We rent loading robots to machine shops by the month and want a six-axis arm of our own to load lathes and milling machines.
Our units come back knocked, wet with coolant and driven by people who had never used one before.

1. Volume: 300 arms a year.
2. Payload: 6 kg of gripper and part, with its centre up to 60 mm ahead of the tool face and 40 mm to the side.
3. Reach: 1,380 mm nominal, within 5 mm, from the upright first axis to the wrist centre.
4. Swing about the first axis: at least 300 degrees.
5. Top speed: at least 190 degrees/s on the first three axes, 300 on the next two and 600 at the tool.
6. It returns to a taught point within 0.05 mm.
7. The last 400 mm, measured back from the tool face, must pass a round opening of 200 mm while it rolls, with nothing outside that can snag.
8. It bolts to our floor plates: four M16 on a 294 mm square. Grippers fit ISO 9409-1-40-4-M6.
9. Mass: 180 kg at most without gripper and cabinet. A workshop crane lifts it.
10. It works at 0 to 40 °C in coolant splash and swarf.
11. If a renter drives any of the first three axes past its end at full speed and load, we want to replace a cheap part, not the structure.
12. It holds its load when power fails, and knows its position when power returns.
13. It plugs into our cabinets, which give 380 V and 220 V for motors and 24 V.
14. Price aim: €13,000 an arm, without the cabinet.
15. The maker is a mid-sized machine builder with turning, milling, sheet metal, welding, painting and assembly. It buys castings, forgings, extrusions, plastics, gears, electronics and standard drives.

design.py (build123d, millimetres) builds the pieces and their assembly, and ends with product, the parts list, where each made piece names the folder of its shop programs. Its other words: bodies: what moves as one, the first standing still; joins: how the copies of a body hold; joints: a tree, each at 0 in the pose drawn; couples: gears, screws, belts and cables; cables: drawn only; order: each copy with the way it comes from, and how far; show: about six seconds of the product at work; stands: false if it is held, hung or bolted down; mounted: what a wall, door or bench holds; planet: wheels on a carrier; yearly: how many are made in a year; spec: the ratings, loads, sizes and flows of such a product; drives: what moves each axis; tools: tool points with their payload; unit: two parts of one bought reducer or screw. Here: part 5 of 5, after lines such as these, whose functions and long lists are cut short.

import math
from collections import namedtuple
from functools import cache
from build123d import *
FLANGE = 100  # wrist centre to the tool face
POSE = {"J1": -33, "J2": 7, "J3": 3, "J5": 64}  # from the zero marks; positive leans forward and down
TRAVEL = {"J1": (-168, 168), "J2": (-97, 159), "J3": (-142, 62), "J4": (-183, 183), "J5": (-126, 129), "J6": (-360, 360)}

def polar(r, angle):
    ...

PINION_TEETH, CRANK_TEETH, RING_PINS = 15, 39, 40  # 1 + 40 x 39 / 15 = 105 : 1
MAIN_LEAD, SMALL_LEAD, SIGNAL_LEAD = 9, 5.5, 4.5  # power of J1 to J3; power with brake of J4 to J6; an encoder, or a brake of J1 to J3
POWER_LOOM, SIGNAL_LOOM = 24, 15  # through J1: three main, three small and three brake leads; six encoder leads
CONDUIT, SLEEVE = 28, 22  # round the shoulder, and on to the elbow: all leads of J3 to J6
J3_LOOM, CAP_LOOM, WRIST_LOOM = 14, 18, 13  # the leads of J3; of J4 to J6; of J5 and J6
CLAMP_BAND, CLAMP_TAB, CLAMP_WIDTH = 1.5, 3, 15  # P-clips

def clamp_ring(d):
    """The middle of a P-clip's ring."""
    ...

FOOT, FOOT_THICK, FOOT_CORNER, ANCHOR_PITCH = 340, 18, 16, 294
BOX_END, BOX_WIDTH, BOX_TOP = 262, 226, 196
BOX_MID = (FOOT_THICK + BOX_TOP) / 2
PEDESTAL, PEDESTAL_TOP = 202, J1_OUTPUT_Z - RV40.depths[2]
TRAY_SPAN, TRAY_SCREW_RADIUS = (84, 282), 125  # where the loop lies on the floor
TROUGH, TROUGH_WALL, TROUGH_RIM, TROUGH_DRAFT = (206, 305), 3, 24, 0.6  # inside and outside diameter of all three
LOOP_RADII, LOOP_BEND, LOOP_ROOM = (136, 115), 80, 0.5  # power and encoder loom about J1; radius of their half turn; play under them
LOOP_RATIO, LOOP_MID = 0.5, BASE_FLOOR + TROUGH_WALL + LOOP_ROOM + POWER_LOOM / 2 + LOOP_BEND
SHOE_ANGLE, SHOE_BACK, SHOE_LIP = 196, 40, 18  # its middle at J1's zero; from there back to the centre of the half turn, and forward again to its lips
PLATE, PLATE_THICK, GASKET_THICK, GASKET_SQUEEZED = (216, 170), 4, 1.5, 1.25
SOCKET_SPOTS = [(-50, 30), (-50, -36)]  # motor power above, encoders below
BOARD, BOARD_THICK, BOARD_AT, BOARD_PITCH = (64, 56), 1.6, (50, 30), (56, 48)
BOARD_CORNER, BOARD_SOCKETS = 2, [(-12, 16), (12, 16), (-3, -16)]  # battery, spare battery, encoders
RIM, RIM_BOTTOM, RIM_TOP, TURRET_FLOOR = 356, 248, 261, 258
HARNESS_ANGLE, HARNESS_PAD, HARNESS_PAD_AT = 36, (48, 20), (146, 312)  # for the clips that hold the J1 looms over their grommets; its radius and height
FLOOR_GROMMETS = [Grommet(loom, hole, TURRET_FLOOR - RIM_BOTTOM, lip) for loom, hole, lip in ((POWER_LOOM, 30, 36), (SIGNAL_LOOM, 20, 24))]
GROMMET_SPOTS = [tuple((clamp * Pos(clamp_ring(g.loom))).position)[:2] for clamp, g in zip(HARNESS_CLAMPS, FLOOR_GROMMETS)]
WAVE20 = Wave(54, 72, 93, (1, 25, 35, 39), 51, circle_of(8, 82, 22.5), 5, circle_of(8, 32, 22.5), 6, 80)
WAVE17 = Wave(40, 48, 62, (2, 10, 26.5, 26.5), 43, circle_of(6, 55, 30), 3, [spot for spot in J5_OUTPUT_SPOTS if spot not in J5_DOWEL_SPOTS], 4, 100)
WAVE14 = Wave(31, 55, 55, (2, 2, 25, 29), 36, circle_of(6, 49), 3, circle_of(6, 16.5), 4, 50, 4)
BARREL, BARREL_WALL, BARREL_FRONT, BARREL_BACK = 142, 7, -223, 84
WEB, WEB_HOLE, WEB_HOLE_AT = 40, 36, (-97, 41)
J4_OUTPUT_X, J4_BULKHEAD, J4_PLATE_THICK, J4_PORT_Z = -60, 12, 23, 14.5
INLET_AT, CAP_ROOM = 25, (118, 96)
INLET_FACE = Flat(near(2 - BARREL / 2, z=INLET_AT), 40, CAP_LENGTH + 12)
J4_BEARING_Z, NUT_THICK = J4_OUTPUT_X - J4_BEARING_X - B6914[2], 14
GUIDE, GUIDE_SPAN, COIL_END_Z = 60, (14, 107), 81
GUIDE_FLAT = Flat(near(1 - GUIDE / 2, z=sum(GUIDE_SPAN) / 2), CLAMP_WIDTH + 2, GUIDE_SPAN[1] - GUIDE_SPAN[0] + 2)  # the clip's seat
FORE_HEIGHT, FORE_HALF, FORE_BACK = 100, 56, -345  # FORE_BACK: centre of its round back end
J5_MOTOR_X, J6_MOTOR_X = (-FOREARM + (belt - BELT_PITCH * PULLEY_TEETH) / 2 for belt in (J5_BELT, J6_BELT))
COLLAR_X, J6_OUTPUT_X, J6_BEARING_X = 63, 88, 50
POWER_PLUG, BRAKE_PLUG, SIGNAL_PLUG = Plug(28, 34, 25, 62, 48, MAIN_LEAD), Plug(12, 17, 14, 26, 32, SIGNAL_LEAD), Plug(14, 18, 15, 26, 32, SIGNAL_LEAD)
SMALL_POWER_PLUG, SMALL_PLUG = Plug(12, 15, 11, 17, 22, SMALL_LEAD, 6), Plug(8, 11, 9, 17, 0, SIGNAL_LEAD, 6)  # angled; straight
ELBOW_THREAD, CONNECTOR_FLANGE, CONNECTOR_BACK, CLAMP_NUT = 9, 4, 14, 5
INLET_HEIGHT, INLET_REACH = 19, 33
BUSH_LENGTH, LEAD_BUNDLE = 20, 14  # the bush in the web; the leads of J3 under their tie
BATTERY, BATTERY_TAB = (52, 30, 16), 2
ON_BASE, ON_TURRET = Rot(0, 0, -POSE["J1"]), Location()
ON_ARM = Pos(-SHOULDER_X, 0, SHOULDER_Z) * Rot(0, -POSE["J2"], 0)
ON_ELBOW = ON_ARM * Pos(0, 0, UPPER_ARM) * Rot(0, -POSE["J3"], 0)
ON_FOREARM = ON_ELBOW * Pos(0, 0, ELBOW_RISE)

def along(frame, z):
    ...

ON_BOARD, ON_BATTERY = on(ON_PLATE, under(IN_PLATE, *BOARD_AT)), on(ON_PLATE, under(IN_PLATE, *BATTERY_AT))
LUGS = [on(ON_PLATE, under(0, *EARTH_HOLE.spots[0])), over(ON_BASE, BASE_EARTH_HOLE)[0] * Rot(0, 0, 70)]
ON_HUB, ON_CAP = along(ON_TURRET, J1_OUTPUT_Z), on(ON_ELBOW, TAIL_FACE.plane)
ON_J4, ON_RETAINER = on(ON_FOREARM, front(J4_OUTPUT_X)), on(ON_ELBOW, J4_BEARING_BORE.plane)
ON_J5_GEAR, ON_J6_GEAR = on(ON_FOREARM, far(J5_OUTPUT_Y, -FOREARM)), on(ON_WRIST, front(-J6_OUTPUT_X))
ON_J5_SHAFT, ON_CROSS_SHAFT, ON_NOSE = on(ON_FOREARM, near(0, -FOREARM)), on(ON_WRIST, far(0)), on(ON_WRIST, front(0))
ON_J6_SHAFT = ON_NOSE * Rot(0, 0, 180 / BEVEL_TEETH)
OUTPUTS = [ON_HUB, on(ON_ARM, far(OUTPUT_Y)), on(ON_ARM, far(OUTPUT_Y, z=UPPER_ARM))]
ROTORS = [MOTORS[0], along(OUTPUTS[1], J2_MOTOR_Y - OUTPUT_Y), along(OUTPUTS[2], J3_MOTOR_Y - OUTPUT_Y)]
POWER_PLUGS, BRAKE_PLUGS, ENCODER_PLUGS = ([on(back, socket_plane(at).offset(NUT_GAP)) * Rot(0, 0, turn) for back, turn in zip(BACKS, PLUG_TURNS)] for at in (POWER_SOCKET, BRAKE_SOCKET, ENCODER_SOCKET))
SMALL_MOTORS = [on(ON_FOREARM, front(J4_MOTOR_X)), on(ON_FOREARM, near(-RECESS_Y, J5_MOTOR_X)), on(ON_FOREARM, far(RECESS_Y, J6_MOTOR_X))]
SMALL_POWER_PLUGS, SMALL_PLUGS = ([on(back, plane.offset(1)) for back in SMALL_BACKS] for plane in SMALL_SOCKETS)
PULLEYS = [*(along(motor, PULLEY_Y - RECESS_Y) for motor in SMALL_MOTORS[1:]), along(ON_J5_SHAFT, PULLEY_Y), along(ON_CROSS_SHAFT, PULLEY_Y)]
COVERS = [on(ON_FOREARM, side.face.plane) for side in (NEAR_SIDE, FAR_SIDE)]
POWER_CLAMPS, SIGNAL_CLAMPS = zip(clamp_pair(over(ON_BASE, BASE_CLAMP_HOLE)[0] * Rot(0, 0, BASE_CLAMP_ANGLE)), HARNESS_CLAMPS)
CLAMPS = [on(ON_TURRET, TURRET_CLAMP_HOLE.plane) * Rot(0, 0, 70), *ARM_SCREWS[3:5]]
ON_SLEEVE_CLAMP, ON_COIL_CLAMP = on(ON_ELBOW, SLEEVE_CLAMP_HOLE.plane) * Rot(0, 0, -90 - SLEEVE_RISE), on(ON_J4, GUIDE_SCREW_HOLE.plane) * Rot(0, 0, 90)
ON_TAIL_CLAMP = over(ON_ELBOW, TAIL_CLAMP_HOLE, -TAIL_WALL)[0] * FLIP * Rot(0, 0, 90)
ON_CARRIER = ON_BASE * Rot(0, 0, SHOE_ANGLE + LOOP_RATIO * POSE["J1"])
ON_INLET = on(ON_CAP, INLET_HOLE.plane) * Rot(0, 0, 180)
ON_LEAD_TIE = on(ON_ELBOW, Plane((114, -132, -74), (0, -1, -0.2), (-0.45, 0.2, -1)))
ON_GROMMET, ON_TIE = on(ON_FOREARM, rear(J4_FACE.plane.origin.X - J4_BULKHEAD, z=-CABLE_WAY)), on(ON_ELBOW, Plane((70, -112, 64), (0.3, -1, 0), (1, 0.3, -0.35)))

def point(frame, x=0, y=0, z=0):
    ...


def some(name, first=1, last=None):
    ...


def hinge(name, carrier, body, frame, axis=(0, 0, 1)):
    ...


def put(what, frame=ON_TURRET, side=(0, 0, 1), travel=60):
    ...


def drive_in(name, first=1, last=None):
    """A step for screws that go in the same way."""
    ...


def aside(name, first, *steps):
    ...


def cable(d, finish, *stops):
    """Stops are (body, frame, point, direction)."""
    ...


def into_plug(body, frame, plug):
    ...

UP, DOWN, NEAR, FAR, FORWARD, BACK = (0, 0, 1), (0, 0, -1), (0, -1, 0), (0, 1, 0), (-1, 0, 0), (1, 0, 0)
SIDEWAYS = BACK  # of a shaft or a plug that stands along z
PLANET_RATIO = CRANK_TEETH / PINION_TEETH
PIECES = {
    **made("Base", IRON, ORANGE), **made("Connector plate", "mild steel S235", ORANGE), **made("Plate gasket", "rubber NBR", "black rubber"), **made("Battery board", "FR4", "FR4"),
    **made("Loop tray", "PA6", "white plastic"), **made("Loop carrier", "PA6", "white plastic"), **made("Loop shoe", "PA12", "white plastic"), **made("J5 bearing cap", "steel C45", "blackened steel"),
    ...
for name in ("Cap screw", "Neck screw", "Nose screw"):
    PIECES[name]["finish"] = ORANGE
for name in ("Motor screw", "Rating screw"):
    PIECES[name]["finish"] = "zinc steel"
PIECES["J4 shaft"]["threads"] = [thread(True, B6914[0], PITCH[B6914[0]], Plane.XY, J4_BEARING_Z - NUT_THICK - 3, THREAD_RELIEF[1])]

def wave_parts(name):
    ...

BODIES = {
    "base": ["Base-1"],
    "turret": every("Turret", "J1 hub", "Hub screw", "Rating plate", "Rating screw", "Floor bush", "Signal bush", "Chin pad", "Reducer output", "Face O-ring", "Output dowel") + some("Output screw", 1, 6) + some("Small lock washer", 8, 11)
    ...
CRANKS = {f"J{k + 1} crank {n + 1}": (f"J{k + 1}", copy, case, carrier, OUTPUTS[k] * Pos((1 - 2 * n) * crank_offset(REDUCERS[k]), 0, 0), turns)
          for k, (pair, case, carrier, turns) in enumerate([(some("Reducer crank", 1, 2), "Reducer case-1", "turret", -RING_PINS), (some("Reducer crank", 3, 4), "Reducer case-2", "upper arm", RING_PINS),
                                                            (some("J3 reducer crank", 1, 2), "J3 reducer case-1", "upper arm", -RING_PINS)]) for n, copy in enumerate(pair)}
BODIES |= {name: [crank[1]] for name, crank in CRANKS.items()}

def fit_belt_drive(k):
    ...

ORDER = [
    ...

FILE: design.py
    put(wave_parts("J6"), ON_NOSE), drive_in("J6 case screw"), put("Small lock washer-7", ON_NOSE), drive_in("End screw", 7, 7), put("Wrist nose-1", ON_NOSE), drive_in("Nose screw"), put("Tool flange-1", ON_NOSE),
    put(some("Flange lock washer", 1, 6), ON_NOSE), drive_in("Flange screw"),
    *fit_belt_drive(1), *fit_belt_drive(2),
    put("Side cover-1", COVERS[0]), drive_in("Cover screw", 1, 6), put("Side cover-2", COVERS[1]), drive_in("Cover screw", 7, 12),
    aside("rear cap", "Rear cap-1", put("Inlet elbow-1", ON_INLET, UP, 12)), put("@rear cap", ON_CAP), drive_in("Cap screw"), {"put": ["Cable tie-1", "Lead tie-1"], "in_place": "tied"},
    put("Test weight-1", ON_NOSE), put("Test weight-2", ON_NOSE), drive_in("Weight screw"),
]


def round_pedestal(r, angle, z, turn, rise=0):
    x, y = polar(1, angle)
    return "base", ON_BASE, (r * x, r * y, z), (-turn * y, turn * x, rise)


def round_j4_shaft(body, angle, x):
    y, z = polar(1, angle)
    return body, ON_FOREARM, (x, COIL_RADIUS * y, COIL_RADIUS * z), (-0.06, z, -y)


def in_base(at, heading):
    return "base", ON_BASE, at, heading


def in_turret(at, heading):
    return "turret", ON_TURRET, at, heading


def on_arm(at, heading):
    return "upper arm", ON_ARM, at, heading


def on_elbow(at, heading):
    return "elbow", ON_ELBOW, at, heading


def in_barrel(at, heading):
    return "elbow", ON_FOREARM, at, heading


def in_forearm(at, heading):
    return "forearm", ON_FOREARM, at, heading


def in_clamp(body, clamp, d, sense=1):
    return body, clamp, clamp_ring(d), (0, sense, 0)


def into_small_plug(body, k):
    return body, SMALL_PLUGS[k], (0, 0, SMALL_PLUG.height), DOWN


def over_grommet(k, z):
    return in_turret((*GROMMET_SPOTS[k], z), UP)


def j1_loop(k):
    """Along the tray, up through the shoe, back along the trough, and up through the grommet to the clip in the turret."""
    r, sag, (x, y) = LOOP_RADII[k], (POWER_LOOM - FLOOR_GROMMETS[k].loom) / 2, GROMMET_SPOTS[k]
    low, high = LOOP_MID - LOOP_BEND - sag, LOOP_MID + LOOP_BEND - sag
    bight = []
    for ahead, up in (polar(LOOP_BEND, angle) for angle in range(-90, 91, 45)):
        side = ahead - SHOE_BACK
        out = math.sqrt(r**2 - side**2)
        bight.append(("loop carrier", ON_CARRIER, (out, side, LOOP_MID - sag + up), (up * side / out, -up, ahead)))
    rise = math.degrees(math.atan2(y, x) + (TURRET_FLOOR - high) / r)
    run_back = [in_turret((*polar(r, angle), high), (*polar(1, angle - 90), 0)) for angle in (rise + 20, rise)]
    return [round_pedestal(r, TRAY_SPAN[0] + 6, low, 1), *bight, *run_back, over_grommet(k, TURRET_FLOOR), over_grommet(k, BRANCH_Z)]


def at_lead_tie(x, y):
    return "elbow", ON_LEAD_TIE, (x, y, 0), UP


def from_inlet(x, y):
    return in_barrel((BARREL_BACK + INLET_AT + x, y, INLET_FACE.plane.origin.Y + ELBOW_THREAD), UP)


def wrist_lead(d, finish, u, v, *stops):
    """From the clip at the coil's end, through the window and along the shaft's bore; u and v are its place in the loom."""
    x = COIL_END[0] + u
    return cable(d, finish, in_forearm((x, COIL_END[1], COIL_END[2] - v), NEAR), in_forearm((x, -30, COIL_END[2] - v), NEAR), in_forearm((x, -49 - v, -18), UP), in_forearm((x, -30, 1 + v), FAR), in_forearm((x - 24, u - 4, v), FORWARD), in_forearm((FORE_BACK + 70, u, v), FORWARD), *stops)


BLACK, GREY, POWER, EARTH = "black plastic", "#4c4c5c plastic", "#f08228 plastic", "#9bb02c plastic"
BRANCH_Z, COIL_RADIUS = HARNESS_PAD_AT[1] + CLAMP_WIDTH / 2 + 2, 44.5
COIL_END = (J4_OUTPUT_X - COIL_END_Z, -CLAMP_WIDTH / 2, GUIDE_FLAT.plane.origin.Y - clamp_ring(WRIST_LOOM)[2])
CONNECTOR_X = BOX_END + GASKET_SQUEEZED + PLATE_THICK - CONNECTOR_BACK
POWER_INLET, SIGNAL_INLET = ((CONNECTOR_X, u, BOX_MID + v) for u, v in SOCKET_SPOTS)
POWER_BRANCH, SIGNAL_BRANCH, CONDUIT_MOUTH = over_grommet(0, BRANCH_Z), over_grommet(1, BRANCH_Z), in_turret((72, 128, 397), (-1, 0.5, 0.1))
CONDUIT_END, IN_WEB, J3_SPLIT = on_arm((0, 141, 385), UP), on_elbow((WEB_HOLE_AT[0], BUSH_LENGTH / 2, WEB_HOLE_AT[1]), NEAR), on_elbow((122, -134, -40), (-0.15, -0.15, -1))
AT_TIE, WRIST_LOOM_START = ("elbow", ON_TIE, (0, 0, 0), UP), (76, 48, -21.5)
J3_BOOT = on_elbow((96, -116, -108), (-0.7, 0.5, -1))

# Rails, all from the cabinet, whose two-channel stop relay cuts the drives and drops the brakes:
#   motor power  from six fused servo drives, 2.65 kVA; main connector (pins); 380 V: J1 and J2 4 x 1.5 mm2 (15 A peak), J3 4 x 1 mm2 (8 A), each a lead of 9;
#                220 V: J4 to J6 4 x 0.34 mm2 (1.6 A, 5 A peak) and the brake pair in a lead of 5.5, to an M12 plug
#   brakes       24 V, 3.5 A from the brake relays; main connector; J1 to J3 0.8 A each, 2 x 0.5 mm2 in a lead of 4.5 with its own plug; J4 to J6 0.3 A each, 2 x 0.14 mm2 in the power lead
#   encoders     5 V, 1 A and one serial pair each, from the drives; encoder connector (sockets, so the two can't be swapped); 3 x 2 x 0.14 mm2 in a screened lead of 4.5 to each encoder plug
#   back-up      3.6 V, 0.4 mA from the battery, through the fuse and diode of its board, into the encoder leads
#   earth        main connector to a lug on the plate and one on the base, and a core in each power lead to the link that carries its motor
# A loom is its leads side by side in a braided sleeve; they fill it to 70% at most.
CABLES = [  # inside the castings and behind the arm
    cable(POWER_LOOM, POWER, in_base(POWER_INLET, FORWARD), in_base((222, -50, 137), FORWARD), round_pedestal(143, 6, 88, 1, -0.75), round_pedestal(142, 38, 40, 1, -0.4), in_clamp("base", POWER_CLAMPS[0], POWER_LOOM, -1), *j1_loop(0)),
    cable(SIGNAL_LOOM, GREY, in_base(SIGNAL_INLET, FORWARD), in_base((182, -50, 70), FORWARD), round_pedestal(113, 8, 44, 1, -0.35), round_pedestal(109, 40, 27, 1, -0.15), in_clamp("base", SIGNAL_CLAMPS[0], SIGNAL_LOOM), *j1_loop(1)),
    cable(3, EARTH, ("base", LUGS[1], (16, 0, 2.2), SIDEWAYS), in_base((146, -16, 36), (0.7, 0, 1)), in_base((205, -56, 98), (1, -0.5, 0.4)), in_base((CONNECTOR_X - 14, -76, BOX_MID + 16), (0.2, -0.1, 1)), in_base((CONNECTOR_X, -78, BOX_MID + 30), BACK)),
    cable(3, EARTH, ("base", LUGS[0], (16, 0, 2.2), SIDEWAYS), in_base((CONNECTOR_X - 8, -18, BOX_MID - 1), (-1, 0, 0.2)), in_base((CONNECTOR_X - 22, -20, BOX_MID + 14), UP), in_base((CONNECTOR_X, -22, BOX_MID + 30), BACK)),
    *(cable(1.5, colour, ("base", ON_BATTERY, (x - 12, -BATTERY[1] / 2, 9), NEAR), ("base", ON_BOARD, (x - 12, 32, 22), (0, -1, 0.4)), ("base", ON_BOARD, (x + BOARD_SOCKETS[0][0], BOARD_SOCKETS[0][1], BOARD_THICK + 7), DOWN)) for x, colour in ((-1.25, "#b02020 plastic"), (1.25, BLACK))),
    cable(3, GREY, ("base", ON_BOARD, (*BOARD_SOCKETS[2], BOARD_THICK + 7), UP), in_base((CONNECTOR_X - 28, 12, BOX_MID + 10), (0, -1, -1)), in_base((CONNECTOR_X - 20, -14, BOX_MID - 30), (0.5, -1, -0.6)), in_base((CONNECTOR_X, -24, BOX_MID - 36), BACK)),
    # J1 and J2 motors
    cable(MAIN_LEAD, POWER, POWER_BRANCH, in_turret((128, 71, 354), (0.4, 0, 1)), into_plug("turret", POWER_PLUGS[0], POWER_PLUG)),
    cable(SIGNAL_LEAD, POWER, POWER_BRANCH, in_turret((97, 69, 380), (-0.2, -0.2, 1)), into_plug("turret", BRAKE_PLUGS[0], BRAKE_PLUG)),
    cable(SIGNAL_LEAD, GREY, SIGNAL_BRANCH, in_turret((89, 70, 410), (-0.3, -0.1, 1)), into_plug("turret", ENCODER_PLUGS[0], SIGNAL_PLUG)),
    cable(MAIN_LEAD, POWER, POWER_BRANCH, in_turret((99, -5, 354), (-0.4, -1, -0.6)), in_turret((89, -29, 344), (-0.5, -1, -0.3)), in_turret((10, -96, 372), (-1, 0, 1)), into_plug("turret", POWER_PLUGS[1], POWER_PLUG)),
    cable(SIGNAL_LEAD, POWER, POWER_BRANCH, in_turret((73, -11, 348), (-0.5, -1, -0.6)), in_turret((48, -53, 336), (-0.8, -1, 0)), in_turret((-30, -102, 365), (-1, 0, 1)), in_turret((-68, -112, 450), (-0.2, -0.4, 1)),
          into_plug("turret", BRAKE_PLUGS[1], BRAKE_PLUG)),
    cable(SIGNAL_LEAD, GREY, SIGNAL_BRANCH, in_turret((75, 12, 358), (-0.3, -1, -0.5)), in_turret((50, -58, 339), (-0.7, -1, -0.4)), in_turret((-50, -92, 362), (-1, 0, 0.8)), in_turret((-92, -130, 450), (-0.2, -1, 1)),
          into_plug("turret", ENCODER_PLUGS[1], SIGNAL_PLUG)),
    # the leads of J3 to J6: over the turret's wall, in the conduit round the shoulder and up the arm
    cable(17, POWER, POWER_BRANCH, CONDUIT_MOUTH), cable(11, GREY, SIGNAL_BRANCH, CONDUIT_MOUTH),
    cable(CONDUIT, BLACK, CONDUIT_MOUTH, in_turret((10, 147, 398), (-1, 0.1, -0.1)), in_clamp("turret", CLAMPS[0], CONDUIT), in_turret((-160, 146, 356), (-1, 0.05, -0.15)), in_turret((-236, 150, 350), FORWARD), in_turret((-298, 150, 375), (-1, 0, 1)),
          in_turret((-322, 150, 436), UP), in_turret((-298, 150, 508), (0.62, 0, 1)), on_arm((-30, 146, 100), (0.7, -0.05, 1)), *(in_clamp("upper arm", clamp, CONDUIT, -1) for clamp in CLAMPS[1:]), CONDUIT_END),
    # the loop of J3 hangs beside the arm; it crosses the arm's plane only over the front buffer, where the arm never comes
    cable(SLEEVE, BLACK, CONDUIT_END, on_arm((-20, 180, 485), (-0.25, 0.7, 1)), on_arm((-44, 244, 570), (-0.3, 0.6, 1)), on_elbow((-66, 258, 66), (-0.45, -0.3, 1)), on_elbow((-96, 200, 120), (-0.25, -1, 0.3)),
          in_clamp("elbow", ON_SLEEVE_CLAMP, SLEEVE, -1), on_elbow((-100, 67, 81), (0.15, -0.45, -0.9)), IN_WEB),
    # over the J3 motor, and on to its plugs and into the cap
    cable(SLEEVE, GREY, IN_WEB, on_elbow((WEB_HOLE_AT[0], -BUSH_LENGTH, WEB_HOLE_AT[1]), NEAR), on_elbow((-85, -66, 43), (0.55, -1, 0.15)), on_elbow((-49, -103, 63), (1, -0.6, 0.55)), on_elbow((10, -119, 77), (1, 0, 0)), AT_TIE),
    cable(CAP_LOOM, GREY, AT_TIE, on_elbow((109, -58, 47), FAR), ("elbow", ON_INLET, (INLET_REACH, 0, INLET_HEIGHT), FORWARD)),
    cable(J3_LOOM, GREY, AT_TIE, on_elbow((118, -116, 20), (0.5, -0.3, -1)), J3_SPLIT),
    cable(MAIN_LEAD, POWER, J3_SPLIT, at_lead_tie(-2.5, 0), J3_BOOT), cable(MAIN_LEAD + 3, BLACK, J3_BOOT, into_plug("elbow", POWER_PLUGS[2], POWER_PLUG)),
    cable(SIGNAL_LEAD, GREY, J3_SPLIT, at_lead_tie(4, 2.3), on_elbow((84, -139, -94), (-1, 0, -0.1)), into_plug("elbow", BRAKE_PLUGS[2], BRAKE_PLUG)),
    cable(SIGNAL_LEAD, POWER, J3_SPLIT, at_lead_tie(4, -2.3), on_elbow((88, -154, -86), (-1, -0.8, 0.3)), into_plug("elbow", ENCODER_PLUGS[2], SIGNAL_PLUG)),
    # in the cap: round the J4 encoder to its plugs, and the leads of J5 and J6 forward beside the motor
    cable(SMALL_LEAD, POWER, from_inlet(3, -5), in_barrel((108, -24, -32), (-0.1, -1, 0.8)), in_barrel((103, -47, 10), UP), into_plug("elbow", SMALL_POWER_PLUGS[0], SMALL_POWER_PLUG)),
    cable(SIGNAL_LEAD, GREY, from_inlet(3, 5), in_barrel((108, 24, -30), (-0.1, 0.8, 1)), in_barrel((103, 37, 27), UP), in_barrel((103, 23.5, 40.5), NEAR), into_small_plug("elbow", 0)),
    *(cable(d, finish, from_inlet(v - 1, u), in_barrel((106 + v, 22 + u, -32), (-0.25, 1, 0.6)), in_barrel(Vector(WRIST_LOOM_START) + (0, u, v), (-1, 0.25, 0)))
      for d, finish, v in ((SMALL_LEAD, POWER, 2.5), (SIGNAL_LEAD, GREY, -3)) for u in (3, -3)),
    # the wrist loom, held by the clips in the tail and on the shaft: its loose turns wind up or open by 183 degrees
    cable(WRIST_LOOM, BLACK, in_barrel(WRIST_LOOM_START, (-1, 0.25, 0)), in_clamp("elbow", ON_TAIL_CLAMP, WRIST_LOOM), in_barrel((8, 31, -46), (-0.35, -0.8, -0.55)),
          *(("elbow", ON_GROMMET, (0, 0, z), DOWN) for z in (J4_BULKHEAD, 0)),
          *(round_j4_shaft("elbow" if k < 8 else "forearm", -160 - 60 * k, -96 - 2.7 * k) for k in range(16)), in_clamp("forearm", ON_COIL_CLAMP, WRIST_LOOM, -1), in_forearm(COIL_END, NEAR)),
    wrist_lead(SMALL_LEAD, POWER, 3, 3, in_forearm((FORE_BACK + 14, 20, 17), (-1, 0.7, 0.5)), into_plug("forearm", SMALL_POWER_PLUGS[1], SMALL_POWER_PLUG)),
    wrist_lead(SIGNAL_LEAD, GREY, -3, 3, in_forearm((FORE_BACK + 20, 0, 14), (-1, 0.1, 0.6)), in_forearm((J5_MOTOR_X + 24, 8, 37), (-1, 0.3, 0.3)), in_forearm((J5_MOTOR_X - 1, 23, 40.5), (-1, 1, 0)), into_small_plug("forearm", 1)),
    wrist_lead(SMALL_LEAD, POWER, -3, -3, in_forearm((FORE_BACK + 20, -8, -14), (-1, -0.2, -0.6)), in_forearm((J5_MOTOR_X + 24, -20, -36), (-1, -0.3, -0.15)), in_forearm((J5_MOTOR_X - 20, -32, -35), (-1, -0.15, 0.15)), into_plug("forearm", SMALL_POWER_PLUGS[2], SMALL_POWER_PLUG)),
    wrist_lead(SIGNAL_LEAD, GREY, 3, -3, in_forearm((FORE_BACK + 20, 2, -14), (-1, 0, -0.6)), in_forearm((J5_MOTOR_X + 24, 0, -36), (-1, -0.1, -0.15)), in_forearm((J6_MOTOR_X + 1, -25, -40.5), (-1, -0.7, 0)), into_small_plug("forearm", 2)),
]

product = {
    "name": "Six-axis loading robot, 6 kg",
    "yearly": 300,
    "pieces": PIECES,
    "bodies": BODIES,
    "joins": [[a, b, "press"] for a, b in [
        *((copy, "Connector plate-1") for copy in some("Standoff", 1, 6)),
        ("Input seal-1", "J1 hub-1"), ("Input seal-2", "Turret-1"), ("Input seal-3", "Elbow housing-1"), ("J4 seal-1", "Bearing retainer-1"), ("J4 input seal-1", "J4 motor plate-1"),
        ("Wrist seal-1", "J5 bearing cap-1"), ("Wrist seal-2", "Trunnion-1"), ("Floor bush-1", "Turret-1"), ("Signal bush-1", "Turret-1"), ("Conduit bush-1", "Elbow housing-1"), ("Grommet-1", "Elbow housing-1"),
        ("Output dowel-1", "Reducer output-1"), ("Output dowel-2", "Reducer output-2"), ("J3 dowel-1", "J3 reducer output-1"), ("Neck dowel-1", "J4 shaft-1"), ("J5 dowel-1", "J5 flexspline-1"),
        # one ring of each bearing is pressed, on the bench; the other slides into its place
        ("Tip bearing outer-1", "Wrist body-1"), ("Bearing 688 outer-1", "J5 input housing-1"), ("Bearing 688 outer-2", "Trunnion-1"), ("Bearing 6811 inner-1", "Trunnion-1"),
        ("Bearing 6902 inner-1", "Cross shaft-1"), ("Bearing 6902 inner-2", "J6 input shaft-1"), ("Bearing 6002 inner-1", "J6 input shaft-1")]],
    "joints": [
        hinge("J1", "base", "turret", ON_HUB), hinge("J2", "turret", "upper arm", OUTPUTS[1], DOWN), hinge("J3", "upper arm", "elbow", OUTPUTS[2], DOWN),
        hinge("J4", "elbow", "forearm", along(ON_J4, J4_BEARING_Z)), hinge("J5", "forearm", "wrist", ON_J5_SHAFT), hinge("J6", "wrist", "flange", ON_J6_GEAR),
        {**hinge("loop carrier", "base", "loop carrier", along(ON_CARRIER, PEDESTAL_TOP + TROUGH_WALL / 2)), "range": [LOOP_RATIO * (end - POSE["J1"]) for end in TRAVEL["J1"]]},
        hinge("J1 rotor", "turret", "J1 rotor", ROTORS[0], DOWN), hinge("J2 rotor", "turret", "J2 rotor", ROTORS[1]), hinge("J3 rotor", "elbow", "J3 rotor", ROTORS[2]),
        *(hinge(name, carrier, name, place) for name, (_, _, _, carrier, place, _) in CRANKS.items()),
        hinge("J4 rotor", "elbow", "J4 rotor", SMALL_MOTORS[0]), hinge("J5 rotor", "forearm", "J5 rotor", SMALL_MOTORS[1]), hinge("J6 rotor", "forearm", "J6 rotor", SMALL_MOTORS[2]),
        hinge("J5 input", "forearm", "J5 input", PULLEYS[2]), hinge("cross shaft", "wrist", "cross shaft", PULLEYS[3]), hinge("J6 input", "wrist", "J6 input", along(ON_J6_SHAFT, J6_BEARING_X)),
    ],
    "couples": [
        *({"follows": name, "drive": joint, "ratio": turns, "between": [copy, case], "unit": True} for name, (joint, copy, case, _, _, turns) in CRANKS.items()),
        {"follows": "loop carrier", "drive": "J1", "ratio": LOOP_RATIO, "cable": True},
        {"follows": "J1 rotor", "drive": "J1 crank 1", "ratio": -PLANET_RATIO, "between": ["J1 input gear-1", "Reducer crank-1"]},
        # J2 and J3: the cranks ride on the upper arm, which adds one turn in forty; the ratio takes this in
        {"follows": "J2 rotor", "drive": "J2 crank 1", "ratio": -PLANET_RATIO - 1 / RING_PINS, "between": ["J2 input gear-1", "Reducer crank-3"], "planet": True},
        {"follows": "J3 rotor", "drive": "J3 crank 1", "ratio": -PLANET_RATIO - 1 / RING_PINS, "between": ["J3 input gear-1", "J3 reducer crank-1"], "planet": True},
        *({"follows": follower, "drive": joint, "ratio": -wave.ratio, "between": [f"{joint} wave generator-1", f"{joint} flexspline-1"], "unit": True}
          for follower, joint, wave in (("J4 rotor", "J4", WAVE20), ("J5 input", "J5", WAVE17), ("J6 input", "J6", WAVE14))),
        {"follows": "J5 rotor", "drive": "J5 input", "between": ["Pulley-1", "Pulley-3"], "belt": "J5 belt-1"},
        {"follows": "cross shaft", "drive": "J6 input", "ratio": -1, "between": ["Mitre gear-1", "Mitre gear-2"]},
        {"follows": "J6 rotor", "drive": "cross shaft", "between": ["Pulley-2", "Pulley-4"], "belt": "J6 belt-1"},
    ],
    "drives": [
        {"joint": "J1", "by": ["Motor stator-1", "Motor rotor-1"], "rated": 400, "peak": 1029, "speed": 218, "brake": True},
        {"joint": "J2", "by": ["Motor stator-2", "Motor rotor-2"], "rated": 400, "peak": 1029, "speed": 218, "brake": True},
        {"joint": "J3", "by": ["J3 stator-1", "J3 rotor-1"], "rated": 167, "peak": 412, "speed": 241, "brake": True},
        {"joint": "J4", "by": ["J4 stator-1", "J4 rotor-1"], "rated": 34, "peak": 74, "speed": 384, "brake": True},
        {"joint": "J5", "by": ["Wrist stator-1", "Wrist rotor-1"], "rated": 16, "peak": 37, "speed": 355, "brake": True},
        {"joint": "J6", "by": ["Wrist stator-2", "Wrist rotor-2"], "rated": 3.7, "peak": 12, "speed": 688, "brake": True, "with": "J5"},
    ],
    "tools": [{"on": "Tool flange-1", "at": point(ON_NOSE, z=FLANGE), "payload_kg": 6}],
    "cables": CABLES,
    "order": ORDER,
    "show": [
        {"move": {"J1": -45, "J2": 38, "J3": 8, "J5": -30}, "seconds": 1.3},
        {"move": {"J2": -10, "J3": 0, "J5": 25, "J6": 180}, "seconds": 1.1},
        {"move": {"J1": 125, "J4": 90, "J5": -20, "J6": -180}, "seconds": 1.6},
        {"move": {"J2": 35, "J3": -42, "J5": -64}, "seconds": 1},
        {"move": {"J1": 0, "J2": 0, "J3": 0, "J4": 0, "J5": 0, "J6": 0}, "seconds": 1.5},
    ],
    "stands": False,
    "mounted": ["Base-1", *some("Anchor bolt", 1, 4)],
    "spec": {"grams": 166000, "mates": [["Tool flange-1", "PCD 40"], ["Base-1", f"holes {ANCHOR_PITCH}"]]},
}
